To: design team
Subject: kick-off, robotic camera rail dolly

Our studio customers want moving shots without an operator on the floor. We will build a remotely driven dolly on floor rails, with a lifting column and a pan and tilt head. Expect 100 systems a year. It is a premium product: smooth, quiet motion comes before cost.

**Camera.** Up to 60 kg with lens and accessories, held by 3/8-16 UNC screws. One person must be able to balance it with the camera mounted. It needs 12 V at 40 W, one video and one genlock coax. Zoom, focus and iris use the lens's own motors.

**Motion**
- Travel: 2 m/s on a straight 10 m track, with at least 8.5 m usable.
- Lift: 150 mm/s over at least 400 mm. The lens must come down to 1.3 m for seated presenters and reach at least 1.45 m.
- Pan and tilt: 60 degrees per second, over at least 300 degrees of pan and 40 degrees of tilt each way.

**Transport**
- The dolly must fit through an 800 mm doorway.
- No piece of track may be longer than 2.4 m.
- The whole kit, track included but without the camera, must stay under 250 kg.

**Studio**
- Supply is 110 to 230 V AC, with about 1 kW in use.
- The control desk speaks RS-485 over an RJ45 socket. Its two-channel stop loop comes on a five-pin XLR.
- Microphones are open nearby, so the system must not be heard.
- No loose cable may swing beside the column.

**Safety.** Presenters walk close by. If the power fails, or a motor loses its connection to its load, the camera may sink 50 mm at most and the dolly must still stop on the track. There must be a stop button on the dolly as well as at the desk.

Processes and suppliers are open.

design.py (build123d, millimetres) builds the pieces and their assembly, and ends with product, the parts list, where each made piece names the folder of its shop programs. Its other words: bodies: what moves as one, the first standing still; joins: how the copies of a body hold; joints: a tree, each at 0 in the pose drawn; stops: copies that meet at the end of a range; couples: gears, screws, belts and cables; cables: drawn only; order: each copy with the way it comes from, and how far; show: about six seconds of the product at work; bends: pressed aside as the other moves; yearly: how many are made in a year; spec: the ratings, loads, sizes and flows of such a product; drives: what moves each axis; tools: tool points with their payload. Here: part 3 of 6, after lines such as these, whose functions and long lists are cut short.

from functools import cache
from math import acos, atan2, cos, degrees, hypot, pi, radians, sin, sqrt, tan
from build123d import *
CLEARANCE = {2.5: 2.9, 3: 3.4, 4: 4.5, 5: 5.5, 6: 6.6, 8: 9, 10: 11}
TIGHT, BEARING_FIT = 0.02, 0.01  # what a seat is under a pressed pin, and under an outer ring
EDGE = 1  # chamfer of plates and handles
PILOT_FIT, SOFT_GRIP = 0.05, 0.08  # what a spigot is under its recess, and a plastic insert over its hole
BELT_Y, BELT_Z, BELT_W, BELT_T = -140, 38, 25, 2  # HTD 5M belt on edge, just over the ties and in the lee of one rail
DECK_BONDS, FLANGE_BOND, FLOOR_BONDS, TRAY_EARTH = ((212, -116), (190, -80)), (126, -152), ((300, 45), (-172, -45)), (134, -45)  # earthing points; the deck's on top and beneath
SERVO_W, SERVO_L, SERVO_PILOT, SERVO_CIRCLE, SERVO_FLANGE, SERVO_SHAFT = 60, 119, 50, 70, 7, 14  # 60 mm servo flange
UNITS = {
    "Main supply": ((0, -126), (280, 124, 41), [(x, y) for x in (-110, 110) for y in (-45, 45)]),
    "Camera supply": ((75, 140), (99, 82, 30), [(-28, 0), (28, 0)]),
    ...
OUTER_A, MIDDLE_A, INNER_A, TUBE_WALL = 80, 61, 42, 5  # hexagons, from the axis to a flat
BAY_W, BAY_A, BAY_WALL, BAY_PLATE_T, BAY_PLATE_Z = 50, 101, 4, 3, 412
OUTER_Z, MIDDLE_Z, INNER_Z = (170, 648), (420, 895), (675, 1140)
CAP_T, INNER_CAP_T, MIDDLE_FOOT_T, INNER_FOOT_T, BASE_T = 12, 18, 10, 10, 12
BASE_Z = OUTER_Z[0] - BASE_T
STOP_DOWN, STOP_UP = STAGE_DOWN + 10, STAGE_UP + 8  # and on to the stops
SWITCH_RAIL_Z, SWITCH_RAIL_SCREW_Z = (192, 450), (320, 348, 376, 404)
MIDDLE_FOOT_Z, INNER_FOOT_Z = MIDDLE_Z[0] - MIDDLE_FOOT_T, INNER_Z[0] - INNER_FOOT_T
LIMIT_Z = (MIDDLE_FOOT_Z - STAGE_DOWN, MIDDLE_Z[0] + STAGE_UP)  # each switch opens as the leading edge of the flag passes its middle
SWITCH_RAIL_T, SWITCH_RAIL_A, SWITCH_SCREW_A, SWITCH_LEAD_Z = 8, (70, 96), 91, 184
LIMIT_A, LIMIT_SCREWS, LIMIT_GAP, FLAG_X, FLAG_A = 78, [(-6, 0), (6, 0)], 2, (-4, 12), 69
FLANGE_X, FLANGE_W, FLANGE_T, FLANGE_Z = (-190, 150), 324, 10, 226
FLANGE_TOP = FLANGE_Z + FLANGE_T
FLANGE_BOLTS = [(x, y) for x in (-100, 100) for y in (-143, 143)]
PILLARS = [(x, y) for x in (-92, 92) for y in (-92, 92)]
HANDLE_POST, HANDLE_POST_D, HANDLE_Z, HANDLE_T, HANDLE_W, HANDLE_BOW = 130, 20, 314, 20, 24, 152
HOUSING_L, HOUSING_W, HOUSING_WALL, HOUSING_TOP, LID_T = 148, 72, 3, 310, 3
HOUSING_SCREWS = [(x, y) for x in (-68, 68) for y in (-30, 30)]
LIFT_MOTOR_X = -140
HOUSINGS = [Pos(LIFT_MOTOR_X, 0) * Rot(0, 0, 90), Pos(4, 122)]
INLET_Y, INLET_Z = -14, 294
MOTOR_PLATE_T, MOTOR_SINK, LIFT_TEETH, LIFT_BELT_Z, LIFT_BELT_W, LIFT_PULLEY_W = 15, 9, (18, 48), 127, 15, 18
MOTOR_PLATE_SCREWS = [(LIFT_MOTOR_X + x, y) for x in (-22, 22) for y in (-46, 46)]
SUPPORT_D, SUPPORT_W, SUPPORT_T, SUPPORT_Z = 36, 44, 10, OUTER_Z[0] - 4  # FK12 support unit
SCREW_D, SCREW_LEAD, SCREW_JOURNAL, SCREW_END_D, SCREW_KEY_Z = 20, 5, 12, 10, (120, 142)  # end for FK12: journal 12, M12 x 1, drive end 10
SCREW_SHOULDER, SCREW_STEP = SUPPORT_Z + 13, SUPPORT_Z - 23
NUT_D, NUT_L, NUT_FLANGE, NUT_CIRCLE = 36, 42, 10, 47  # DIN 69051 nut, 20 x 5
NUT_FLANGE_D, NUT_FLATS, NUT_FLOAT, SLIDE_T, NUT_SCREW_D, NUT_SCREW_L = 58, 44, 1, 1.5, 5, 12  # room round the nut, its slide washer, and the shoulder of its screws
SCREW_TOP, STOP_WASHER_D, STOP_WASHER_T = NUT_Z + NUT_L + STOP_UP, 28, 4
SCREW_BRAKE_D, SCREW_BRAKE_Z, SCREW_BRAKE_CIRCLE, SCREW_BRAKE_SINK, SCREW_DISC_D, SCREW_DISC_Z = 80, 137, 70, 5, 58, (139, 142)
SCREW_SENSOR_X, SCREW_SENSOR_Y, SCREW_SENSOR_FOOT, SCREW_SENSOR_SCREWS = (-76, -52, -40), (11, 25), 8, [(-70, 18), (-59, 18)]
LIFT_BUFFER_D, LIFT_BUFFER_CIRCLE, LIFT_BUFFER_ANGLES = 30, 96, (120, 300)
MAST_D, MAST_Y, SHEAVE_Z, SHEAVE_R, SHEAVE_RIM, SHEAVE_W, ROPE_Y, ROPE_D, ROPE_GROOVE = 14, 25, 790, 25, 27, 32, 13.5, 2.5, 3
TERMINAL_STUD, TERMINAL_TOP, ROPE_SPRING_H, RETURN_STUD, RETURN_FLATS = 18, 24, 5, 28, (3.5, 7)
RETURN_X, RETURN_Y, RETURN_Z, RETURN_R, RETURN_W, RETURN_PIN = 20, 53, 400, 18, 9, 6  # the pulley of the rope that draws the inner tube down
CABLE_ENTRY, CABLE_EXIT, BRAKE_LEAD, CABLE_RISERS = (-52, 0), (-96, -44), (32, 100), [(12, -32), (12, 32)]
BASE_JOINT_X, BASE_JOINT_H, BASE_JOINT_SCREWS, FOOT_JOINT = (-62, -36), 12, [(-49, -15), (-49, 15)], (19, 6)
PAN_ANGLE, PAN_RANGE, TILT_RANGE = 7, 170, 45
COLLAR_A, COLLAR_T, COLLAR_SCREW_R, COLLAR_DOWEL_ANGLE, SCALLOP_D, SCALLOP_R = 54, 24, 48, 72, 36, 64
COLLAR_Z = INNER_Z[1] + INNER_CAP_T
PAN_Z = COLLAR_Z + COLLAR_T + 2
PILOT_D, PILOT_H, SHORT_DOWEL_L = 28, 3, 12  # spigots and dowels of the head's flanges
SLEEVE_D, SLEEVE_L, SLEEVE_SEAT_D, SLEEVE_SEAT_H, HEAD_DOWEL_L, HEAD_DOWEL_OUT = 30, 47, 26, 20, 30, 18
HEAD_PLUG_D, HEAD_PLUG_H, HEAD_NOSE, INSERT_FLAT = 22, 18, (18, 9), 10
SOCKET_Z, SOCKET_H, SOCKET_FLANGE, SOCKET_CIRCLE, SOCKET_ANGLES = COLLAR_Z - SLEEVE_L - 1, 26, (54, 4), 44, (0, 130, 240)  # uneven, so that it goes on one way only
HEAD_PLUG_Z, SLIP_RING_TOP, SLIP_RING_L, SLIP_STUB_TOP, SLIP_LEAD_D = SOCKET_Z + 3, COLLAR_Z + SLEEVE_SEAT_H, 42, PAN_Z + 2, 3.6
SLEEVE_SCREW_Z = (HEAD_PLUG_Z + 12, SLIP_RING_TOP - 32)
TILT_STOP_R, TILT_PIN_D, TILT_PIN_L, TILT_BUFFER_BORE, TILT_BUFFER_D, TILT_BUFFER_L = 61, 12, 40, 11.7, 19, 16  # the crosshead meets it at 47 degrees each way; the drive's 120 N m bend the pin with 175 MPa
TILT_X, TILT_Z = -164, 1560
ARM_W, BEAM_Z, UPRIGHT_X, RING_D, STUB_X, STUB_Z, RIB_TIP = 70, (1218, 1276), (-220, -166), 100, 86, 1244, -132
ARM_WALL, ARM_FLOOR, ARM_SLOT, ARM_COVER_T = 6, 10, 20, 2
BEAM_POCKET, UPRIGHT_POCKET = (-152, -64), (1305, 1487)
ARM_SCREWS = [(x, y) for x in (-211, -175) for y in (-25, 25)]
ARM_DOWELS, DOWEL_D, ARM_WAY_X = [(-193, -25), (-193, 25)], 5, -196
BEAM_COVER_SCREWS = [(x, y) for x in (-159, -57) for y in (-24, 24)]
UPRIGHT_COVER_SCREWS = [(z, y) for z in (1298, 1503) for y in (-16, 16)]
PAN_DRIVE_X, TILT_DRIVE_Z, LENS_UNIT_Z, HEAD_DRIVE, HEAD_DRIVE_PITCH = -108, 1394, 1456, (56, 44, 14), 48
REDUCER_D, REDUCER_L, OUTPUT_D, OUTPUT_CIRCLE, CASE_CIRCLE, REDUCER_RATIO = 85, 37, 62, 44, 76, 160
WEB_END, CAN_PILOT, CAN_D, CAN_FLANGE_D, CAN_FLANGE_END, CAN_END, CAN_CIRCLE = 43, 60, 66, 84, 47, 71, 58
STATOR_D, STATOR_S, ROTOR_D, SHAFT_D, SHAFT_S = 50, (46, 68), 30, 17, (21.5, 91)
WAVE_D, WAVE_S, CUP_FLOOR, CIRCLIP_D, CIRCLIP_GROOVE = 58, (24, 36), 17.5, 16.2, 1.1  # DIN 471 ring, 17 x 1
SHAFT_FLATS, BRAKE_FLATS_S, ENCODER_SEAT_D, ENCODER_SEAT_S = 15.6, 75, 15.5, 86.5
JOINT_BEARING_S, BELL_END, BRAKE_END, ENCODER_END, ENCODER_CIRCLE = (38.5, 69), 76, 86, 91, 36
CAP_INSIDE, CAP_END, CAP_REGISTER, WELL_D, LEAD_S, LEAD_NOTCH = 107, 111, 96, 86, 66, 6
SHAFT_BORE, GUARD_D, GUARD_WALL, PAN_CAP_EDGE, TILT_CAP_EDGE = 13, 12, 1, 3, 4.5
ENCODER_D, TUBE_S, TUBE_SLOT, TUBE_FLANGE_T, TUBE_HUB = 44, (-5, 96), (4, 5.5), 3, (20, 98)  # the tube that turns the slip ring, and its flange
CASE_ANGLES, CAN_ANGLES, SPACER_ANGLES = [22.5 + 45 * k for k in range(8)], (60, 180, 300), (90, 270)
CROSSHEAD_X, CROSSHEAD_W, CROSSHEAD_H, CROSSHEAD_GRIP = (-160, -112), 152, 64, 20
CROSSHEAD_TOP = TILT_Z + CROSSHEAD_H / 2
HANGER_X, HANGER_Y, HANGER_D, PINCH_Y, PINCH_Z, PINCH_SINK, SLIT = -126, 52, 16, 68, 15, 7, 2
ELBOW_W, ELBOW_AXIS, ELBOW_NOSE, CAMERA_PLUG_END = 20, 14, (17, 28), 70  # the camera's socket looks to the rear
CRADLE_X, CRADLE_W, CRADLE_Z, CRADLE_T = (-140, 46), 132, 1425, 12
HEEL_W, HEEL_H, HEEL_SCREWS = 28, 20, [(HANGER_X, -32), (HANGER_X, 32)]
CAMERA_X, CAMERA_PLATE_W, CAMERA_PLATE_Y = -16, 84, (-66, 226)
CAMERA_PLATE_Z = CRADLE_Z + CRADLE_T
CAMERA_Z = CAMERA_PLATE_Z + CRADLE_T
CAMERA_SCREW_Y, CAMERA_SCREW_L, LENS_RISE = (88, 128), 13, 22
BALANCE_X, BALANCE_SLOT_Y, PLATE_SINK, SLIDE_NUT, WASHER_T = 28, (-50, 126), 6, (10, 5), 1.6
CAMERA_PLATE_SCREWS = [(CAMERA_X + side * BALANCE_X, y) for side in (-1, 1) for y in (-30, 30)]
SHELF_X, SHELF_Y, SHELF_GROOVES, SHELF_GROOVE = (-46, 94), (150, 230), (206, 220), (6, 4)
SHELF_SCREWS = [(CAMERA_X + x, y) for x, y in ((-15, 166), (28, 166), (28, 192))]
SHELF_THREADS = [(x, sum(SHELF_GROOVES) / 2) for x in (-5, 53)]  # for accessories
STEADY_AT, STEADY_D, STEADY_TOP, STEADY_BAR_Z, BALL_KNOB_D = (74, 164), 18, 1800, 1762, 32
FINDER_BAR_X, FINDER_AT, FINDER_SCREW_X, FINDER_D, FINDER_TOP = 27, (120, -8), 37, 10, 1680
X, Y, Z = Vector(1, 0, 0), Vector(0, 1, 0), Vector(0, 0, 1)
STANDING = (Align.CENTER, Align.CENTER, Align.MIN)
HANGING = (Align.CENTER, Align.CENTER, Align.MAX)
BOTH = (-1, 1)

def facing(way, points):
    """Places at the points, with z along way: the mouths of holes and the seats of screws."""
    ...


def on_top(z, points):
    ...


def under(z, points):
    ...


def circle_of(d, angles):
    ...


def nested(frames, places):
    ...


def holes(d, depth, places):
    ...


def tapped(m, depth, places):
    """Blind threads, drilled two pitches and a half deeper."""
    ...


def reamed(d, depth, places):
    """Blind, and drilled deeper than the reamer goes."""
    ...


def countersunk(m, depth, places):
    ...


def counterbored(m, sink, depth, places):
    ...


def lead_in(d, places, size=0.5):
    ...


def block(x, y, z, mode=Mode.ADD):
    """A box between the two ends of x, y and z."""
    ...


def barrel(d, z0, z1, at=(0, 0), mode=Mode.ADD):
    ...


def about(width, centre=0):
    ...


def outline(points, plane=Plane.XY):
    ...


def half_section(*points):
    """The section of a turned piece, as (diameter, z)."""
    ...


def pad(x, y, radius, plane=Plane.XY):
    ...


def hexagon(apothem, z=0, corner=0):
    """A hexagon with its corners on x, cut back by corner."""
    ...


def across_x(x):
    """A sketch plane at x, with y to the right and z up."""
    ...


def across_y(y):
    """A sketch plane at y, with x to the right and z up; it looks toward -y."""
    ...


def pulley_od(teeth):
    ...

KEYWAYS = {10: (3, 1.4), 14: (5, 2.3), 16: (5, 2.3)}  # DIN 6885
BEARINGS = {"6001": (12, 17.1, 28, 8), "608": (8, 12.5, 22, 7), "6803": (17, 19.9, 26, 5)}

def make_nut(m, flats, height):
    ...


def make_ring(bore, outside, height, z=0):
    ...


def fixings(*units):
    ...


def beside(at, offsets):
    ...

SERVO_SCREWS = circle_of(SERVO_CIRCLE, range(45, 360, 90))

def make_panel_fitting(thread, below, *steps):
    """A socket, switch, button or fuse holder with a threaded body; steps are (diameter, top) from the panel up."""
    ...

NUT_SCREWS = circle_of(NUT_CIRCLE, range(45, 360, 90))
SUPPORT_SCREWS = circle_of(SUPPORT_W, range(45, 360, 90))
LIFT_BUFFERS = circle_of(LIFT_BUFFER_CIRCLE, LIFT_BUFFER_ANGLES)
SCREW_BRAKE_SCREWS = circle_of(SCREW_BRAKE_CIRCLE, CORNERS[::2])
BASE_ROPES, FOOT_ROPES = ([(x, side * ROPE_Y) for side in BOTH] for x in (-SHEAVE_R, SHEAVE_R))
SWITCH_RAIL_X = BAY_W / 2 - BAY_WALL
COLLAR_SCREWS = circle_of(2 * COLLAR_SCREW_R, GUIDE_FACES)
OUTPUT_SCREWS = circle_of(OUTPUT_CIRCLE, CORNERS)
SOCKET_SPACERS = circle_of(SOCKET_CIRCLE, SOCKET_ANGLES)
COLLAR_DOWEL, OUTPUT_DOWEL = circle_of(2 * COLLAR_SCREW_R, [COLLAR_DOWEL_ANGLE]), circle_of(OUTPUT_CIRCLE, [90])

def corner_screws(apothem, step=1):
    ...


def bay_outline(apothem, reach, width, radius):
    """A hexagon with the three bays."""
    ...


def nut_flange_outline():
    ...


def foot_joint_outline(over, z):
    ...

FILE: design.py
def make_column_base():
    top = OUTER_Z[0]
    with BuildPart() as base:
        with BuildSketch(Plane.XY.offset(BASE_Z)) as plan:
            Rectangle(220, 220)
            with Locations((LIFT_MOTOR_X, 0)):
                Rectangle(80, 116)
            fillet(plan.vertices(), 8)
            add(pad(about(SERVO_W + 6, LIFT_MOTOR_X), about(SERVO_W + 14), 4), mode=Mode.SUBTRACT)
            add(pad(about(RETURN_W + 3, RETURN_X), about(2 * RETURN_R - 2, RETURN_Y), 4), mode=Mode.SUBTRACT)  # the return pulley dips into it
        extrude(amount=BASE_T)
        extrude(pad((-SHEAVE_R - 6, SUPPORT_W / 2 + 0.5), about(SUPPORT_W + 1), 4.2, Plane.XY.offset(SUPPORT_Z)), BASE_T, mode=Mode.SUBTRACT)
        holes(SUPPORT_D + 0.3, BASE_T, on_top(top, [(0, 0)]))
        holes(13, BASE_T, on_top(top, [CABLE_ENTRY, CABLE_EXIT]))
        holes(9.5, BASE_T, on_top(top, [BRAKE_LEAD]))
        holes(4, BASE_T, on_top(top, SUPPORT_SCREWS + SCREW_BRAKE_SCREWS + BASE_JOINT_SCREWS + SCREW_SENSOR_SCREWS))
        holes(5, BASE_T, on_top(top, MOTOR_PLATE_SCREWS + BASE_ROPES))
        holes(6, BASE_T, on_top(top, LIFT_BUFFERS))
        countersunk(5, BASE_T, under(BASE_Z, corner_screws(OUTER_A)))
        countersunk(8, BASE_T, under(BASE_Z, PILLARS))
    return base.part


def make_motor_plate():
    """Its slots set the lift belt's tension."""
    bottom = BASE_Z - MOTOR_PLATE_T
    with BuildPart() as plate:
        with BuildSketch(Plane.XY.offset(bottom)):
            add(pad(about(72, LIFT_MOTOR_X), about(112), 6))
            with Locations(*MOTOR_PLATE_SCREWS):
                SlotOverall(12, 6, mode=Mode.SUBTRACT)
        extrude(amount=MOTOR_PLATE_T)
        block(about(80, LIFT_MOTOR_X), about(SERVO_W + 4), (BASE_Z - MOTOR_SINK, BASE_Z), Mode.SUBTRACT)
        holes(SERVO_PILOT + 0.3, MOTOR_PLATE_T, on_top(BASE_Z, [(LIFT_MOTOR_X, 0)]))
        holes(5, MOTOR_PLATE_T, on_top(BASE_Z, beside((LIFT_MOTOR_X, 0), SERVO_SCREWS)))
    return plate.part


HANDLE_POSTS = [(a * HANDLE_POST, b * HANDLE_POST) for a in BOTH for b in BOTH]


def make_column_flange():
    with BuildPart() as flange:
        with BuildSketch(Plane.XY.offset(FLANGE_Z)):
            add(pad(FLANGE_X, about(FLANGE_W), 12))
            add(bay_outline(OUTER_A + 1, BAY_A + 1, BAY_W + 2, 1), mode=Mode.SUBTRACT)
            add(pad(about(SERVO_W + 6, LIFT_MOTOR_X), about(98), 5), mode=Mode.SUBTRACT)
            add(pad(about(80, UNITS["Lift drive"][0][0]), (92, 113), 5), mode=Mode.SUBTRACT)
        extrude(amount=FLANGE_T)
        countersunk(8, FLANGE_T, on_top(FLANGE_TOP, FLANGE_BOLTS + PILLARS) + under(FLANGE_Z, HANDLE_POSTS))
        countersunk(4, FLANGE_T, nested(HOUSINGS, under(FLANGE_Z, HOUSING_SCREWS)) + under(FLANGE_Z, fixings("Lift drive")))
        holes(5, FLANGE_T, on_top(FLANGE_TOP, [FLANGE_BOND]))
    return flange.part


def spacer_post(length):
    """A round post with an M8 thread in each end."""
    with BuildPart() as post:
        barrel(HANDLE_POST_D, 0, length)
        chamfer(post.edges().filter_by(GeomType.CIRCLE), 0.5)
        tapped(8, 17, on_top(length, [(0, 0)]) + under(0, [(0, 0)]))
    return post.part


def make_pillar():
    return spacer_post(FLANGE_Z - OUTER_Z[0])


def make_handle_post():
    return spacer_post(HANDLE_Z - FLANGE_TOP)


def make_handle():
    end, bow = HANDLE_W / 2, HANDLE_BOW - HANDLE_POST - HANDLE_W / 2
    with BuildPart() as handle:
        with BuildSketch(Plane.XY.offset(HANDLE_Z)) as plan:
            half = [(HANDLE_BOW, 108), (HANDLE_POST + end, 108 + bow), (HANDLE_POST + end, HANDLE_POST + end), (HANDLE_POST - end, HANDLE_POST + end), (HANDLE_POST - end, 108), (HANDLE_BOW - HANDLE_W, 108 - bow)]
            add(outline(half + [(x, -y) for x, y in reversed(half)]))
            fillet(plan.vertices(), 8)
        extrude(amount=HANDLE_T, dir=Z)
        chamfer(handle.edges().group_by(Axis.Z)[-1], EDGE)
        countersunk(8, HANDLE_T, on_top(HANDLE_Z + HANDLE_T, [(HANDLE_POST, -HANDLE_POST), (HANDLE_POST, HANDLE_POST)]))
    return handle.part


def housing_section():
    with BuildSketch() as section:
        RectangleRounded(HOUSING_L, HOUSING_W, 6)
        RectangleRounded(HOUSING_L - 2 * HOUSING_WALL, HOUSING_W - 2 * HOUSING_WALL, 3, mode=Mode.SUBTRACT)
        with Locations(*HOUSING_SCREWS):
            Circle(4.5)
    return section.sketch


def housing():
    extrude(Pos(0, 0, FLANGE_TOP) * housing_section(), HOUSING_TOP - FLANGE_TOP, dir=Z)
    tapped(4, 12, on_top(HOUSING_TOP, HOUSING_SCREWS) + under(FLANGE_TOP, HOUSING_SCREWS))


def make_motor_housing():
    with BuildPart() as case:
        housing()
        holes(16.5, HOUSING_WALL, facing(-X, [(-HOUSING_L / 2, INLET_Y, INLET_Z)]))
    return case.part


def make_drive_housing():
    with BuildPart() as case:
        housing()
    return case.part


def make_housing_lid():
    with BuildPart() as lid:
        extrude(pad(about(HOUSING_L), about(HOUSING_W), 6, Plane.XY.offset(HOUSING_TOP)), LID_T)
        countersunk(4, LID_T, on_top(HOUSING_TOP + LID_T, HOUSING_SCREWS))
        with BuildSketch(Plane.XY.offset(HOUSING_TOP)):
            with GridLocations(10, 0, 8, 1):
                SlotOverall(44, 4, rotation=90)
        extrude(amount=LID_T, mode=Mode.SUBTRACT)  # air outlet
    return lid.part


def make_switch_rail():
    with BuildPart() as rail:
        block((SWITCH_RAIL_X - SWITCH_RAIL_T, SWITCH_RAIL_X), [-a for a in SWITCH_RAIL_A], SWITCH_RAIL_Z)
        holes(4, SWITCH_RAIL_T, facing(X, [(SWITCH_RAIL_X, -SWITCH_SCREW_A, z) for z in SWITCH_RAIL_SCREW_Z]))
        holes(3, SWITCH_RAIL_T, facing(X, [(SWITCH_RAIL_X, -LIMIT_A, z + up) for z in LIMIT_Z for up, _ in LIMIT_SCREWS]))
    return rail.part


# ---------------------------------------------------------------- Bought parts of the lift
def make_limit_switch():
    """z = 0 lies on the rail, and the sensing face looks to +y: the flag passes within its range, and the middle tube lies well beyond it."""
    with BuildPart() as switch:
        block(about(18), (-12, LIMIT_A - FLAG_A - LIMIT_GAP), (0, 8))
        holes(CLEARANCE[3], 8, on_top(8, LIMIT_SCREWS))
    return switch.part


def make_ball_screw():
    end = LIFT_BELT_Z - LIFT_PULLEY_W / 2
    with BuildPart() as screw:
        revolve(half_section((0, end), (SCREW_END_D, end), (SCREW_END_D, SCREW_STEP), (SCREW_JOURNAL, SCREW_STEP), (SCREW_JOURNAL, SCREW_SHOULDER), (SCREW_D, SCREW_SHOULDER), (SCREW_D, SCREW_TOP), (0, SCREW_TOP)), Axis.Z)
        block((3.2, 8), about(3), SCREW_KEY_Z, Mode.SUBTRACT)
        holes(10, 20, on_top(SCREW_TOP, [(0, 0)]))
    return screw.part


def make_parallel_key():
    with BuildPart() as key:
        block((3.2, 6.2), about(3 + TIGHT), SCREW_KEY_Z)
    return key.part


def make_ball_nut():
    with BuildPart() as nut:
        extrude(nut_flange_outline(), NUT_FLANGE)
        barrel(NUT_D, 0, NUT_L)
        barrel(SCREW_D + 0.1, 0, NUT_L, mode=Mode.SUBTRACT)
        holes(CLEARANCE[6], NUT_FLANGE, under(0, NUT_SCREWS))
    return nut.part


def make_nut_screw():
    """z = 0 is the shoulder, which is screwed tight. It keeps the ball nut from turning and draws the stage down, but does not clamp the flange."""
    with BuildPart() as screw:
        revolve(half_section((0, -8), (4, -8), (4, 0), (NUT_SCREW_D, 0), (NUT_SCREW_D, NUT_SCREW_L), (9, NUT_SCREW_L), (9, NUT_SCREW_L + 2.5), (0, NUT_SCREW_L + 2.5)), Axis.Z)
        extrude(hexagon(1.25, NUT_SCREW_L + 2.5), -2, mode=Mode.SUBTRACT)
    return screw.part


def make_support_housing():
    with BuildPart() as support:
        extrude(pad(about(SUPPORT_W), about(SUPPORT_W), 4), SUPPORT_T)
        barrel(SUPPORT_D, -17, 0)
        revolve(half_section((0, -17), (19.1, -17), (19.1, -12), (23.1, -12), (23.1, 6), (19.1, 6), (19.1, SUPPORT_T), (0, SUPPORT_T)), Axis.Z, mode=Mode.SUBTRACT)
        counterbored(4, 4, SUPPORT_T, on_top(SUPPORT_T, SUPPORT_SCREWS))
    return support.part


def make_support_sleeve():
    """The inner rings of the paired bearings, with their spacers and lock nut."""
    top, end = SCREW_SHOULDER - SUPPORT_Z, SCREW_STEP - SUPPORT_Z
    with BuildPart() as sleeve:
        revolve(half_section((SCREW_JOURNAL, end), (19, end), (19, -11.98), (23, -11.98), (23, 5.98), (19, 5.98), (19, top), (SCREW_JOURNAL, top)), Axis.Z)
    return sleeve.part


def make_screw_brake_body():
    """Hangs under the base, round the support's pilot and lock nut. It holds the screw itself, so that the head stays up without the belt."""
    room, (low, high), step = SCREW_DISC_D + 0.2, SCREW_DISC_Z, SUPPORT_Z - 17.5
    with BuildPart() as brake:
        revolve(half_section((21, SCREW_BRAKE_Z), (SCREW_BRAKE_D, SCREW_BRAKE_Z), (SCREW_BRAKE_D, BASE_Z), (SUPPORT_D + 0.1, BASE_Z), (SUPPORT_D + 0.1, step), (21, step),
                             (21, high + 0.2), (room, high + 0.2), (room, low - 0.2), (21, low - 0.2)), Axis.Z)
        counterbored(4, SCREW_BRAKE_SINK, BASE_Z - SCREW_BRAKE_Z, under(SCREW_BRAKE_Z, SCREW_BRAKE_SCREWS))
    return brake.part


def make_screw_brake_disc():
    """With the keyed hub that it floats on."""
    hub, (key, depth) = (LIFT_BELT_Z + LIFT_PULLEY_W / 2, SCREW_STEP), KEYWAYS[SCREW_END_D]
    with BuildPart() as disc:
        barrel(SCREW_DISC_D, *SCREW_DISC_Z)
        barrel(20, *hub)
        barrel(SCREW_END_D, *hub, mode=Mode.SUBTRACT)
        block((0, SCREW_END_D / 2 + depth), about(key), hub, Mode.SUBTRACT)
    return disc.part


def make_screw_sensor():
    """Hangs under the base between the strands of the belt, and counts the teeth of the screw's pulley across 1 mm."""
    tail, back, front = SCREW_SENSOR_X
    with BuildPart() as sensor:
        block((tail, front), SCREW_SENSOR_Y, (BASE_Z - SCREW_SENSOR_FOOT, BASE_Z))
        block((back, front), SCREW_SENSOR_Y, (LIFT_BELT_Z, BASE_Z))
        block((back, front + 10), SCREW_SENSOR_Y, about(12, LIFT_BELT_Z))
        barrel(pulley_od(LIFT_TEETH[1]) + 2, *about(LIFT_PULLEY_W, LIFT_BELT_Z), mode=Mode.SUBTRACT)
        holes(CLEARANCE[4], SCREW_SENSOR_FOOT, on_top(BASE_Z, SCREW_SENSOR_SCREWS))
    return sensor.part


def make_lift_belt():
    small, large = (pulley_od(teeth) / 2 for teeth in LIFT_TEETH)
    wrap = degrees(acos((large - small) / -LIFT_MOTOR_X))
    with BuildPart() as belt:
        with BuildSketch(Plane.XY.offset(LIFT_BELT_Z)):
            for out, mode in ((BELT_T, Mode.ADD), (0, Mode.SUBTRACT)):
                with BuildLine():
                    a = CenterArc((0, 0), large + out, wrap - 180, 360 - 2 * wrap)
                    b = CenterArc((LIFT_MOTOR_X, 0), small + out, 180 - wrap, 2 * wrap)
                    Line(a @ 1, b @ 0)
                    Line(b @ 1, a @ 0)
                make_face(mode=mode)
        extrude(amount=LIFT_BELT_W / 2, both=True)
    return belt.part


def make_rope_terminal():
    with BuildPart() as terminal:
        revolve(half_section((0, -TERMINAL_STUD), (5, -TERMINAL_STUD), (5, TERMINAL_TOP - 4), (3.5, TERMINAL_TOP), (0, TERMINAL_TOP)), Axis.Z)
    return terminal.part


def make_return_terminal():
    """Its flats stand above the nut, so that a spanner holds the rope still while the nut is set."""
    flats, length = RETURN_FLATS
    with BuildPart() as terminal:
        add(make_rope_terminal())
        barrel(5, -RETURN_STUD - length, 0)
        for side in BOTH:
            block((side * flats / 2, side * 5), about(10), (-RETURN_STUD - length, -RETURN_STUD), Mode.SUBTRACT)
    return terminal.part


def make_lock_nut():
    """M5, with a nylon insert."""
    with BuildPart() as nut:
        add(make_nut(5, 8, 4.7))
        add(make_ring(5, 7, 1.5, 4.7))
    return nut.part

def make_return_sleeve():
    end = RETURN_W / 2
    with BuildPart() as sleeve:
        revolve(half_section((RETURN_PIN, -end), (10, -end), (10, -1.98), (14, -1.98), (14, 1.98), (10, 1.98), (10, end), (RETURN_PIN, end)), Axis.Z)
    return sleeve.part


def make_return_pulley():
    end, rim = RETURN_W / 2 - 0.5, RETURN_R + 1
    with BuildPart() as pulley:
        with BuildSketch(Plane.XZ):
            add(outline([(5.05, -end), (rim, -end), (rim, end), (5.05, end), (5.05, 2), (7.05, 2), (7.05, -2), (5.05, -2)]))
            with Locations((RETURN_R + (ROPE_GROOVE - ROPE_D) / 2, 0)):
                Circle(ROPE_GROOVE / 2, mode=Mode.SUBTRACT)
        revolve(axis=Axis.Z)
    return pulley.part


def make_base_joint():
    """Moulded on the head cable where it turns from flat to round; it holds the flat run in line with the sheave."""
    with BuildPart() as joint:
        extrude(pad(BASE_JOINT_X, about(42), 3, Plane.XY.offset(OUTER_Z[0])), BASE_JOINT_H)
        holes(CLEARANCE[4], BASE_JOINT_H, on_top(OUTER_Z[0] + BASE_JOINT_H, BASE_JOINT_SCREWS))
    return joint.part


def make_foot_joint():
    """Moulded on the other end of the flat run, and pushed into the inner foot."""
    with BuildPart() as joint:
        extrude(foot_joint_outline(SOFT_GRIP, INNER_FOOT_Z + 0.5), INNER_FOOT_T - 0.5)
        extrude(foot_joint_outline(2, INNER_Z[0]), 3)
    return joint.part


def make_rubber_stop():
    """The pair gives 2.6 mm under the drive's peak and the full load; steel would meet steel after 4.5."""
    with BuildPart() as stop:
        barrel(LIFT_BUFFER_D, 0, MIDDLE_FOOT_Z - STOP_DOWN - OUTER_Z[0])
        barrel(6, -10, 0)
    return stop.part


def make_head_socket():
    (nose, height), (flange, thickness) = HEAD_NOSE, SOCKET_FLANGE
    with BuildPart() as socket:
        barrel(HEAD_PLUG_D, SOCKET_Z - SOCKET_H, SOCKET_Z)
        barrel(flange, SOCKET_Z - thickness, SOCKET_Z)
        barrel(nose, SOCKET_Z, HEAD_PLUG_Z + height)
        chamfer(socket.edges().group_by(Axis.Z)[-1], 1)
        holes(CLEARANCE[4], thickness, on_top(SOCKET_Z, SOCKET_SPACERS))
    return socket.part


def set_screw_flat(z):
    block((INSERT_FLAT, HEAD_PLUG_D), about(HEAD_PLUG_D), about(5, z), Mode.SUBTRACT)


def make_head_plug():
    """The set screw on its flat clocks its key to the collar's dowel hole."""
    nose, height = HEAD_NOSE
    with BuildPart() as plug:
        barrel(HEAD_PLUG_D - PILOT_FIT, HEAD_PLUG_Z, HEAD_PLUG_Z + HEAD_PLUG_H)
        barrel(nose + 0.3, HEAD_PLUG_Z, HEAD_PLUG_Z + height + 0.5, mode=Mode.SUBTRACT)
        set_screw_flat(SLEEVE_SCREW_Z[0])
    return plug.part


def make_slip_ring_stator():
    bottom = SLIP_RING_TOP - SLIP_RING_L
    with BuildPart() as stator:
        barrel(HEAD_PLUG_D - PILOT_FIT, bottom, SLIP_RING_TOP)
        barrel(14.1, bottom + 3.98, SLIP_RING_TOP - 2.98, mode=Mode.SUBTRACT)
        barrel(GUARD_D - 2 * GUARD_WALL, bottom + 4, SLIP_RING_TOP, mode=Mode.SUBTRACT)
        set_screw_flat(SLEEVE_SCREW_Z[1])
    return stator.part


def make_slip_ring_rotor():
    """Its stub stands in the drive tube, with a lug in each of the tube's slots."""
    width, depth = TUBE_SLOT
    with BuildPart() as rotor:
        barrel(14, SLIP_RING_TOP - SLIP_RING_L + 4, SLIP_RING_TOP - 3)
        barrel(GUARD_D - 2 * GUARD_WALL - 0.2, SLIP_RING_TOP - 3, SLIP_STUB_TOP)
        block(about(GUARD_D), about(width - 0.1), (SLIP_RING_TOP + 0.5, PAN_Z + TUBE_S[0] + depth - width / 2))
    return rotor.part


# ================================================================ Head
# The frames of the two joints, in the head's own frame: z runs inward from the output face, x along the arm.
HEAD = Rot(0, 0, PAN_ANGLE)
PAN = Plane((0, 0, PAN_Z), x_dir=-X, z_dir=Z).location
TILT = Plane((TILT_X, 0, TILT_Z), x_dir=-Z, z_dir=-X).location
PAN_BACK, TILT_BACK = BEAM_Z[1] - PAN_Z, TILT_X - UPRIGHT_X[0]
CASE_SCREWS = circle_of(CASE_CIRCLE, CASE_ANGLES)
CAN_SCREWS = circle_of(CAN_CIRCLE, CAN_ANGLES)
SPACERS = circle_of(CASE_CIRCLE, SPACER_ANGLES)
ENCODER_SCREWS = circle_of(ENCODER_CIRCLE, SPACER_ANGLES)
PAN_DRIVE = Pos(PAN_DRIVE_X, 0, BEAM_Z[0] + ARM_FLOOR)
TILT_DRIVE = Plane((UPRIGHT_X[1] - ARM_FLOOR, 0, TILT_DRIVE_Z), x_dir=Z, z_dir=-X).location
LENS_UNIT = Pos(0, 0, LENS_UNIT_Z - TILT_DRIVE_Z) * TILT_DRIVE
TILT_STOP = facing(X, [(UPRIGHT_X[1], 0, TILT_Z - TILT_STOP_R)])
SLEEVE_SCREWS = facing(X, [(INSERT_FLAT + 4, 0, z) for z in SLEEVE_SCREW_Z])
HEAD_DRIVE_SCREWS = [(side * HEAD_DRIVE_PITCH / 2, side * 16) for side in BOTH]
HANGERS = [(HANGER_X, -HANGER_Y), (HANGER_X, HANGER_Y)]
PINCH_SCREWS = [(a * PINCH_Y, TILT_Z + b * PINCH_Z) for a in BOTH for b in BOTH]


def joint_housing(frame, back):
    """The reducer's seat, the web that it is screwed to, the motor's well and the cap's register. The wave generator passes the web, so the motor comes out as one unit."""
    front, rear = [frame * place for place in under(2, [(0, 0)])], nested([frame], on_top(back, [(0, 0)]))
    holes(REDUCER_D, REDUCER_L - 2, front)
    lead_in(REDUCER_D, front)
    holes(CAN_PILOT, back, rear)
    holes(WELL_D, back - WEB_END, rear)
    holes(CAP_REGISTER, 2, rear)
    holes(CLEARANCE[4], WEB_END - REDUCER_L, nested([frame], on_top(WEB_END, CASE_SCREWS)))


def spigot(d, place):
    """Stands on a face, to enter a recess of d."""
    with Locations(place):
        Cylinder((d - PILOT_FIT) / 2, PILOT_H - 0.2, align=STANDING)


def make_collar():
    """Its sleeve and a dowel set it to the column, its spigot and another dowel to the reducer."""
    with BuildPart() as collar:
        extrude(hexagon(COLLAR_A, COLLAR_Z, 16), COLLAR_T)
        barrel(OUTPUT_D, COLLAR_Z, PAN_Z)
        spigot(PILOT_D, on_top(PAN_Z, [(0, 0)])[0])
        barrel(14, COLLAR_Z, PAN_Z + PILOT_H, mode=Mode.SUBTRACT)
        holes(SLEEVE_SEAT_D, SLEEVE_SEAT_H, under(COLLAR_Z, [(0, 0)]))
        counterbored(6, 14, PAN_Z - COLLAR_Z, under(COLLAR_Z, OUTPUT_SCREWS))
        tapped(6, 14, under(COLLAR_Z, COLLAR_SCREWS))
        reamed(DOWEL_D + TIGHT, HEAD_DOWEL_OUT + 1, under(COLLAR_Z, COLLAR_DOWEL))
        lead_in(DOWEL_D + TIGHT, under(COLLAR_Z, COLLAR_DOWEL))
        reamed(DOWEL_D - TIGHT, SHORT_DOWEL_L / 2, on_top(PAN_Z, OUTPUT_DOWEL))
    return collar.part


def make_head_sleeve():
    """Holds slip ring and plug, and guides the head into the column. It is bonded into the collar in a jig that sets its two threads to the dowel hole."""
    end, pilot, seat, top = COLLAR_Z - SLEEVE_L, SLEEVE_D - PILOT_FIT, SLEEVE_SEAT_D - PILOT_FIT, SLIP_RING_TOP - 0.5
    with BuildPart() as sleeve:
        revolve(half_section((HEAD_PLUG_D, end), (pilot - 3, end), (pilot, end + 4), (pilot, COLLAR_Z), (seat, COLLAR_Z), (seat, top - 0.5), (seat - 1, top), (HEAD_PLUG_D, top)), Axis.Z)
        holes(4, SLEEVE_D / 2, facing(X, [(SLEEVE_D / 2, 0, z) for z in SLEEVE_SCREW_Z]))
    return sleeve.part


def make_beam():
    bottom, top = BEAM_Z
    with BuildPart() as beam:
        with BuildSketch(Plane.XY.offset(bottom)) as plan:
            Circle(RING_D / 2)
            Rectangle(-UPRIGHT_X[0], ARM_W, align=(Align.MAX, Align.CENTER))
            fillet([v for v in plan.vertices() if -RING_D < v.X < 0], 9)
        extrude(amount=top - bottom)
        with BuildSketch(Plane.XY.offset(STUB_Z)) as stub:
            Circle(RING_D / 2)
            Rectangle(STUB_X, ARM_W - 10, align=(Align.MIN, Align.CENTER))
            fillet([v for v in stub.vertices() if 0 < v.X < RING_D / 2 - 1], 9)
            fillet(stub.vertices().group_by(Axis.X)[-1], 6)
        extrude(amount=top - STUB_Z)
        barrel(RING_D, PAN_Z + 2, bottom)
        with BuildSketch(Plane.XY.offset(bottom)) as rib:
            add(outline([(0, 36), (RIB_TIP, 1.5), (RIB_TIP, -1.5), (0, -36)]))
            Circle(RING_D / 2)
            fillet([v for v in rib.vertices() if -RING_D < v.X < 0], 9)
        extrude(amount=8, dir=-Z)
        extrude(pad(BEAM_POCKET, about(ARM_W - 2 * ARM_WALL), 9, Plane.XY.offset(bottom + ARM_FLOOR)), top - bottom, mode=Mode.SUBTRACT)
        extrude(pad((ARM_WAY_X - 10, 0), about(ARM_SLOT), 9, Plane.XY.offset(PAN_Z + CAN_FLANGE_END)), top - bottom, mode=Mode.SUBTRACT)  # cable way
        joint_housing(PAN, PAN_BACK)
        counterbored(6, 20, top - bottom, under(bottom, ARM_SCREWS))
        reamed(DOWEL_D - TIGHT, 10, on_top(top, ARM_DOWELS))
        tapped(3, 8, on_top(top, BEAM_COVER_SCREWS))
        tapped(3, 6, nested([PAN_DRIVE], on_top(0, HEAD_DRIVE_SCREWS)))
    return beam.part


def make_upright():
    outside, inside = UPRIGHT_X
    with BuildPart() as upright:
        with BuildSketch(across_x(outside)) as face:
            with Locations((0, TILT_Z)):
                Circle(RING_D / 2)
                Rectangle(ARM_W, TILT_Z - BEAM_Z[1], align=(Align.CENTER, Align.MAX))
            fillet([v for v in face.vertices() if BEAM_Z[1] + 1 < v.Y < TILT_Z - 1], 9)
        extrude(amount=inside - outside)
        extrude(pad(about(ARM_W - 2 * ARM_WALL), UPRIGHT_POCKET, 9, across_x(outside)), inside - outside - ARM_FLOOR, mode=Mode.SUBTRACT)
        extrude(pad(about(ARM_SLOT), (UPRIGHT_POCKET[1] - 20, TILT_Z - 33), 9, across_x(outside)), TILT_BACK - WEB_END, mode=Mode.SUBTRACT)  # cable way
        joint_housing(TILT, TILT_BACK)
        holes(16, UPRIGHT_POCKET[0] - BEAM_Z[1], under(BEAM_Z[1], [(ARM_WAY_X, 0)]))
        tapped(6, 14, under(BEAM_Z[1], ARM_SCREWS))
        holes(DOWEL_D + TIGHT, 12, under(BEAM_Z[1], ARM_DOWELS))
        lead_in(DOWEL_D + TIGHT, under(BEAM_Z[1], ARM_DOWELS))
        with Locations(*under(BEAM_Z[1] + 12, ARM_DOWELS)):
            Cone(0, 1.6, 1, align=HANGING, mode=Mode.SUBTRACT)  # the drill's point
        tapped(3, 8, facing(-X, [(outside, y, z) for z, y in UPRIGHT_COVER_SCREWS]))
        tapped(3, 6, nested([TILT_DRIVE, LENS_UNIT], on_top(0, HEAD_DRIVE_SCREWS)))
        reamed(TILT_PIN_D - TIGHT, TILT_PIN_L - TILT_BUFFER_L, TILT_STOP)
        with Locations(*nested(TILT_STOP, [Pos(0, 0, TILT_BUFFER_L - TILT_PIN_L - 1)])):
            Cone(0, 5.9, 3.5, align=HANGING, mode=Mode.SUBTRACT)  # the drill's point
        holes(5, ARM_WALL, facing(-Y, [(-200, -ARM_W / 2, 1427)]))  # vent
    return upright.part


def make_beam_cover():
    with BuildPart() as cover:
        with BuildSketch(Plane.XY.offset(BEAM_Z[1])):
            add(pad((UPRIGHT_X[1] + 0.5, -30), about(ARM_W - 4), 2))
            Circle(RING_D / 2 + 0.5, mode=Mode.SUBTRACT)
        extrude(amount=ARM_COVER_T)
        holes(CLEARANCE[3], ARM_COVER_T, on_top(BEAM_Z[1] + ARM_COVER_T, BEAM_COVER_SCREWS))
    return cover.part


def make_upright_cover():
    with BuildPart() as cover:
        with BuildSketch(across_x(UPRIGHT_X[0] - ARM_COVER_T)):
            add(pad(about(ARM_W - 4), (UPRIGHT_POCKET[0] - 14, TILT_Z - 30), 2))
            with Locations((0, TILT_Z)):
                Circle(RING_D / 2 + 0.5, mode=Mode.SUBTRACT)
        extrude(amount=ARM_COVER_T)
        holes(CLEARANCE[3], ARM_COVER_T, facing(X, [(UPRIGHT_X[0], y, z) for z, y in UPRIGHT_COVER_SCREWS]))
    return cover.part


def joint_cap(back, edge):
    register, room = CAP_REGISTER - 0.2, CAP_REGISTER - 4
    with BuildPart() as cap:
        revolve(half_section((room, back - 1.6), (register, back - 1.6), (register, back), (RING_D, back), (RING_D, CAP_END - edge), (RING_D - 2 * edge, CAP_END), (0, CAP_END), (0, CAP_INSIDE + 0.1), (room, CAP_INSIDE + 0.1)), Axis.Z)
        countersunk(4, CAP_END - CAP_INSIDE, on_top(CAP_END, SPACERS))
    return cap.part


def make_pan_cap():
    return joint_cap(PAN_BACK, PAN_CAP_EDGE)


def make_tilt_cap():
    return joint_cap(TILT_BACK, TILT_CAP_EDGE)


def make_motor_can():
    seat, pilot, bore = BEARINGS["6803"][2], CAN_PILOT - PILOT_FIT, STATOR_D + 0.04
    with BuildPart() as can:
        revolve(half_section((23, REDUCER_L + 0.3), (pilot - 1, REDUCER_L + 0.3), (pilot, REDUCER_L + 0.8), (pilot, WEB_END), (CAN_FLANGE_D, WEB_END), (CAN_FLANGE_D, CAN_FLANGE_END), (CAN_D, CAN_FLANGE_END),
                             (CAN_D, CAN_END), (bore + 1, CAN_END), (bore, CAN_END - 0.5), (bore, STATOR_S[0]), (44, STATOR_S[0]), (44, 44.5), (seat + 1, 44.5), (seat, 44), (seat, JOINT_BEARING_S[0]), (23, JOINT_BEARING_S[0])), Axis.Z)
        holes(CLEARANCE[4], CAN_FLANGE_END - WEB_END, on_top(CAN_FLANGE_END, CASE_SCREWS))
        holes(4, CAN_FLANGE_END - WEB_END, on_top(CAN_FLANGE_END, SPACERS))
        tapped(3, 7, on_top(CAN_END, CAN_SCREWS))
        block((0, CAN_D), about(LEAD_NOTCH), (LEAD_S - LEAD_NOTCH / 2, CAN_END), Mode.SUBTRACT)  # open to the mouth: the sleeved lead slides in with the stator, from its rear end winding
    return can.part


def make_end_bell():
    seat, start = BEARINGS["6803"][2] - BEARING_FIT, JOINT_BEARING_S[1]
    with BuildPart() as bell:
        revolve(half_section((seat + 1, start - 0.3), (STATOR_D - 1, start - 0.3), (STATOR_D, start + 0.2), (STATOR_D, CAN_END), (CAN_D, CAN_END), (CAN_D, BELL_END), (23, BELL_END),
                             (23, start + 5.3), (seat, start + 5.3), (seat, start + 0.2)), Axis.Z)
        holes(CLEARANCE[3], BELL_END - CAN_END, on_top(BELL_END, CAN_SCREWS))
    return bell.part


def make_rotor_shaft():
    """Two flats drive the wave generator, behind its circlip; the brake's disc floats on two more, and the encoder's ring is bonded on the end, against a shoulder."""
    seat, collar, end = SHAFT_D + 0.01, JOINT_BEARING_S[0] + 5, ENCODER_SEAT_D - 0.03
    with BuildPart() as shaft:
        revolve(half_section((SHAFT_BORE, SHAFT_S[0]), (seat - 0.6, SHAFT_S[0]), (seat, SHAFT_S[0] + 0.3), (seat, collar), (20, collar), (20, STATOR_S[0] + 1), (18.96, STATOR_S[0] + 1), (18.96, JOINT_BEARING_S[1]),
                             (seat, JOINT_BEARING_S[1]), (seat, ENCODER_SEAT_S - 0.5), (seat - 1, ENCODER_SEAT_S), (end, ENCODER_SEAT_S), (end, SHAFT_S[1] - 0.3), (end - 0.6, SHAFT_S[1]), (SHAFT_BORE, SHAFT_S[1])), Axis.Z)
        add(make_ring(CIRCLIP_D, 20, CIRCLIP_GROOVE, WAVE_S[0] - CIRCLIP_GROOVE), mode=Mode.SUBTRACT)
        for side in BOTH:
            for s in ((SHAFT_S[0], WAVE_S[1]), (BRAKE_FLATS_S, SHAFT_S[1])):
                block(about(SHAFT_D), (side * SHAFT_FLATS / 2, side * SHAFT_D), s, Mode.SUBTRACT)
    return shaft.part


def make_cable_guard():
    """Keeps the cable off the tilt motor's shaft."""
    with BuildPart() as guard:
        barrel(GUARD_D, PILOT_H + 0.5, SHAFT_S[1])
        barrel(GUARD_D - 2 * GUARD_WALL, PILOT_H + 0.5, SHAFT_S[1], mode=Mode.SUBTRACT)
    return guard.part


def make_drive_tube():
    """Turns with the arm: it drives the slip ring's rotor, and carries its leads untwisted through the pan motor's shaft."""
    width, depth = TUBE_SLOT
    with BuildPart() as tube:
        barrel(GUARD_D, *TUBE_S)
        barrel(GUARD_D - 2 * GUARD_WALL, *TUBE_S, mode=Mode.SUBTRACT)
        with BuildSketch(Plane.YZ):
            with Locations((0, TUBE_S[0])):
                SlotOverall(2 * depth, width, rotation=90)
        extrude(amount=GUARD_D, both=True, mode=Mode.SUBTRACT)
    return tube.part


def make_tube_flange():
    """Screwed down with the encoder; the leads leave over its rounded mouth."""
    (hub, top), bore, seat, face = TUBE_HUB, GUARD_D - 2 * GUARD_WALL, GUARD_D + 0.06, ENCODER_END + TUBE_FLANGE_T
    with BuildPart() as flange:
        revolve(half_section((30, ENCODER_END), (ENCODER_D, ENCODER_END), (ENCODER_D, face), (hub, face), (hub, top), (bore, top), (bore, TUBE_S[1]), (seat, TUBE_S[1]),
                             (seat, ENCODER_END + 1.3), (seat + 1, ENCODER_END + 0.8), (30, ENCODER_END + 0.8)), Axis.Z)
        fillet(flange.edges().group_by(Axis.Z)[-1].sort_by(SortBy.RADIUS)[0], 1.5)
        holes(CLEARANCE[2.5], TUBE_FLANGE_T, on_top(face, ENCODER_SCREWS))
    return flange.part


# ---------------------------------------------------------------- Bought parts of the joints
def make_reducer_case():
    bore = OUTPUT_D + 0.1
    with BuildPart() as case:
        revolve(half_section((bore, 2), (REDUCER_D - 0.02, 2), (REDUCER_D - 0.02, REDUCER_L), (bore, REDUCER_L), (bore, 13.02), (bore + 5, 13.02), (bore + 5, 6.98), (bore, 6.98)), Axis.Z)
        holes(4, 12, on_top(REDUCER_L, CASE_SCREWS))
    return case.part


def make_reducer_output():
    """The inner ring of the crossed-roller bearing, with the flexspline."""
    with BuildPart() as output:
        revolve(half_section((GUARD_D + 0.06, 0), (OUTPUT_D, 0), (OUTPUT_D, 7), (OUTPUT_D + 5, 7), (OUTPUT_D + 5, 13), (OUTPUT_D, 13), (OUTPUT_D, 35), (WAVE_D + 0.1, 35), (WAVE_D + 0.1, CUP_FLOOR), (GUARD_D + 0.06, CUP_FLOOR)), Axis.Z)
        holes(6, 12, under(0, OUTPUT_SCREWS))
        holes(PILOT_D, PILOT_H, under(0, [(0, 0)]))
        lead_in(PILOT_D, under(0, [(0, 0)]))
        holes(DOWEL_D + TIGHT, SHORT_DOWEL_L / 2 + 1, under(0, OUTPUT_DOWEL))
    return output.part


def make_flatted_ring(outside, s):
    """A sliding fit on the rotor shaft and its two flats."""
    with BuildSketch(Plane.XY.offset(s[0])) as bore:
        Circle(SHAFT_D / 2 + 0.02)
        Rectangle(outside, SHAFT_FLATS + 0.1, mode=Mode.INTERSECT)
    with BuildPart() as ring:
        barrel(outside, *s)
        extrude(bore.sketch, s[1] - s[0], mode=Mode.SUBTRACT)
    return ring.part


def make_circlip():
    with BuildPart() as clip:
        add(make_ring(CIRCLIP_D, 21, 1, WAVE_S[0] - 1))
        block((0, SHAFT_D), about(2), (WAVE_S[0] - 1, WAVE_S[0]), Mode.SUBTRACT)
    return clip.part


def make_shaft_seal():
    """Sits on the tube that carries the cable, with its lip on the end of the rotor shaft, and keeps the reducer's grease from the brake."""
    bore = GUARD_D - 0.5
    with BuildPart() as seal:
        revolve(half_section((bore, CUP_FLOOR), (15, CUP_FLOOR), (15, CUP_FLOOR + 2), (13.4, CUP_FLOOR + 2.2), (16, SHAFT_S[0] - 0.6), (15.4, SHAFT_S[0]), (14.6, SHAFT_S[0]), (bore, CUP_FLOOR + 2.4)), Axis.Z)
    return seal.part


def make_brake_body():
    with BuildPart() as brake:
        revolve(half_section((19, BELL_END), (CAN_D, BELL_END), (CAN_D, BRAKE_END), (19, BRAKE_END), (19, BELL_END + 4.2), (46.2, BELL_END + 4.2), (46.2, BELL_END + 0.8), (19, BELL_END + 0.8)), Axis.Z)
        holes(CLEARANCE[3], BRAKE_END - BELL_END, on_top(BRAKE_END, CAN_SCREWS))
        holes(2.5, 4.5, on_top(BRAKE_END, ENCODER_SCREWS))
    return brake.part


def make_encoder_head():
    with BuildPart() as head:
        barrel(ENCODER_D, BRAKE_END, ENCODER_END)
        barrel(28.4, BRAKE_END, ENCODER_END, mode=Mode.SUBTRACT)
        holes(CLEARANCE[2.5], ENCODER_END - BRAKE_END, on_top(ENCODER_END, ENCODER_SCREWS))
    return head.part


def make_head_drive():
    length, width, height = HEAD_DRIVE
    with BuildPart() as drive:
        extrude(pad(about(length), about(width), 2), 4)
        block(about(length - 16), about(width), (4, height))
        holes(CLEARANCE[3], 4, on_top(4, HEAD_DRIVE_SCREWS))
    return drive.part


# ================================================================ Cradle
def make_crosshead():
    """The hanger rods slide in its slit eyes to balance the camera; the pinch screws go in from the arm's side, where a key reaches them with the camera on."""
    back, front = CROSSHEAD_X
    with BuildPart() as head:
        extrude(pad(about(CROSSHEAD_W), about(CROSSHEAD_H, TILT_Z), 6, across_x(back)), front - back)
        with Locations(TILT):
            Cylinder(OUTPUT_D / 2, back - TILT_X, align=HANGING)
        spigot(PILOT_D, TILT)
        reamed(DOWEL_D - TIGHT, SHORT_DOWEL_L / 2, nested([TILT], on_top(0, OUTPUT_DOWEL)))
        face = TILT * Pos(0, 0, TILT_X - front) * Rot(180, 0, 0)
        holes(14.5, front - TILT_X + PILOT_H, [face])
        holes(16, 14, [face])  # M16 x 1.5
        counterbored(6, front - TILT_X - CROSSHEAD_GRIP, front - TILT_X, nested([face], on_top(0, OUTPUT_SCREWS)))
        holes(HANGER_D, CROSSHEAD_H, on_top(CROSSHEAD_TOP, HANGERS))
        counterbored(6, PINCH_SINK, HANGER_X - back, facing(-X, [(back, y, z) for y, z in PINCH_SCREWS]))
        holes(6, front - HANGER_X, facing(X, [(front, y, z) for y, z in PINCH_SCREWS]))
        for side in BOTH:
            block(about(SLIT, HANGER_X), (side * HANGER_Y, side * CROSSHEAD_W), about(2 * CROSSHEAD_H, TILT_Z), Mode.SUBTRACT)
    return head.part


def make_camera_socket():
    """An elbow: z runs out of the crosshead, and its nose points along y."""
    nose, end = ELBOW_NOSE
    with BuildPart() as socket:
        add(make_panel_fitting(16, 10, (21, ELBOW_AXIS - ELBOW_W / 2)))
        extrude(pad(about(ELBOW_W), about(ELBOW_W, ELBOW_AXIS), 4, across_y(ELBOW_W / 2)), ELBOW_W)
        with Locations(*facing(Y, [(0, 0, ELBOW_AXIS)])):
            Cylinder(nose / 2, end, align=STANDING)
    return socket.part


def make_camera_plug():
    """Its coupling ring screws on the socket's M17 x 1 nose."""
    nose, end = ELBOW_NOSE
    with BuildPart() as plug:
        revolve(half_section((nose, end - 10), (21, end - 10), (21, end + 8), (18, end + 9), (18, CAMERA_PLUG_END - 6), (14, CAMERA_PLUG_END), (0, CAMERA_PLUG_END), (0, end), (nose, end)), Axis.Z)
    return plug.part


def turned_rod(d, length, thread, both_ends=False):
    """A plain rod with a thread in its foot."""
    with BuildPart() as rod:
        barrel(d, 0, length)
        chamfer(rod.edges().filter_by(GeomType.CIRCLE), 0.8)
        tapped(thread, 2 * thread + 2, under(0, [(0, 0)]) + on_top(length, [(0, 0)] * both_ends))
    return rod.part


def make_hanger_rod():
    """The washer on its top catches the cradle when the pinch screws are let go."""
    return turned_rod(HANGER_D, CROSSHEAD_TOP - CAMERA_PLATE_Z, 8, both_ends=True)


def make_steady_post():
    return turned_rod(STEADY_D, STEADY_TOP - CAMERA_PLATE_Z, 8, both_ends=True)


def make_finder_rod():
    return turned_rod(FINDER_D, FINDER_TOP - CAMERA_Z, 6)


def make_cradle():
    """The slots let the camera plate slide for balance."""
    with BuildPart() as cradle:
        extrude(pad(CRADLE_X, about(CRADLE_W), 3, Plane.XY.offset(CRADLE_Z)), CRADLE_T)
        holes(CLEARANCE[8], CRADLE_T, under(CRADLE_Z, HANGERS))
        with BuildSketch(Plane.XY.offset(CRADLE_Z)):
            with Locations(*CAMERA_PLATE_SCREWS):
                SlotOverall(46, 7, rotation=90)
        extrude(amount=CRADLE_T, mode=Mode.SUBTRACT)
        holes(CLEARANCE[6], CRADLE_T, under(CRADLE_Z, [(FINDER_SCREW_X, FINDER_AT[1]), *HEEL_SCREWS]))
    return cradle.part


def make_cradle_heel():
    """Holds the hanger rods square to the cradle and at the crosshead's pitch."""
    with BuildPart() as heel:
        extrude(pad(about(HEEL_W, HANGER_X), about(CRADLE_W), 3, Plane.XY.offset(CAMERA_PLATE_Z)), HEEL_H)
        holes(HANGER_D, HEEL_H, on_top(CAMERA_PLATE_Z + HEEL_H, HANGERS))
        lead_in(HANGER_D, on_top(CAMERA_PLATE_Z + HEEL_H, HANGERS))
        holes(6, HEEL_H, under(CAMERA_PLATE_Z, HEEL_SCREWS))
        holes(5, HEEL_W / 2, facing(X, [(x + HEEL_W / 2, y, CAMERA_PLATE_Z + HEEL_H / 2) for x, y in HANGERS]))
    return heel.part


def make_camera_plate():
    """It slides on four square nuts to balance the camera, 84 mm forward and 30 back; the heads of the camera screws lie sunk, and pass over the cradle."""
    middle = sum(CAMERA_SCREW_Y) / 2
    with BuildPart() as plate:
        extrude(pad(about(CAMERA_PLATE_W, CAMERA_X), CAMERA_PLATE_Y, 4, Plane.XY.offset(CAMERA_PLATE_Z)), CRADLE_T)
        for width, depth in ((10, CRADLE_T), (19, PLATE_SINK)):
            with BuildSketch(Plane.XY.offset(CAMERA_PLATE_Z)):
                with Locations((CAMERA_X, middle)):
                    SlotOverall(60 + width, width, rotation=90)  # 3/8-16 camera screws
            extrude(amount=depth, mode=Mode.SUBTRACT)
        for width, depth in ((7, CRADLE_T), (SLIDE_NUT[0] + 0.5, PLATE_SINK)):
            for side in BOTH:
                extrude(pad(about(width, CAMERA_X + side * BALANCE_X), BALANCE_SLOT_Y, 3.2, Plane.XY.offset(CAMERA_Z)), -depth, mode=Mode.SUBTRACT)
        holes(6, CRADLE_T, on_top(CAMERA_Z, SHELF_SCREWS))
    return plate.part


def make_slide_nut():
    flats, height = SLIDE_NUT
    with BuildPart() as nut:
        Box(flats, flats, height, align=STANDING)
        barrel(6, 0, height, mode=Mode.SUBTRACT)
    return nut.part


def make_rear_shelf():
    with BuildPart() as shelf:
        extrude(pad(SHELF_X, SHELF_Y, 3, Plane.XY.offset(CRADLE_Z)), CRADLE_T)
        for y in SHELF_GROOVES:
            block(about(400), about(SHELF_GROOVE[0], y), (CRADLE_Z, CRADLE_Z + SHELF_GROOVE[1]), Mode.SUBTRACT)
        countersunk(6, CRADLE_T, under(CRADLE_Z, SHELF_SCREWS))
        countersunk(8, CRADLE_T, under(CRADLE_Z, [STEADY_AT]))
        holes(4, CRADLE_T, under(CRADLE_Z, SHELF_THREADS))
    return shelf.part


def make_finder_bar():
    with BuildPart() as bar:
        with BuildSketch(Plane.XY.offset(CAMERA_PLATE_Z)) as plan:
            add(outline([(FINDER_BAR_X, FINDER_AT[1] - 18), (FINDER_AT[0] + 10, FINDER_AT[1] - 10), (FINDER_AT[0] + 10, FINDER_AT[1] + 10), (FINDER_BAR_X, FINDER_AT[1] + 18)]))
            fillet(plan.vertices().group_by(Axis.X)[-1], 9)
        extrude(amount=CRADLE_T, dir=Z)
        holes(6, CRADLE_T, on_top(CAMERA_Z, [(FINDER_SCREW_X, FINDER_AT[1])]))
        countersunk(6, CRADLE_T, under(CAMERA_PLATE_Z, [FINDER_AT]))
    return bar.part
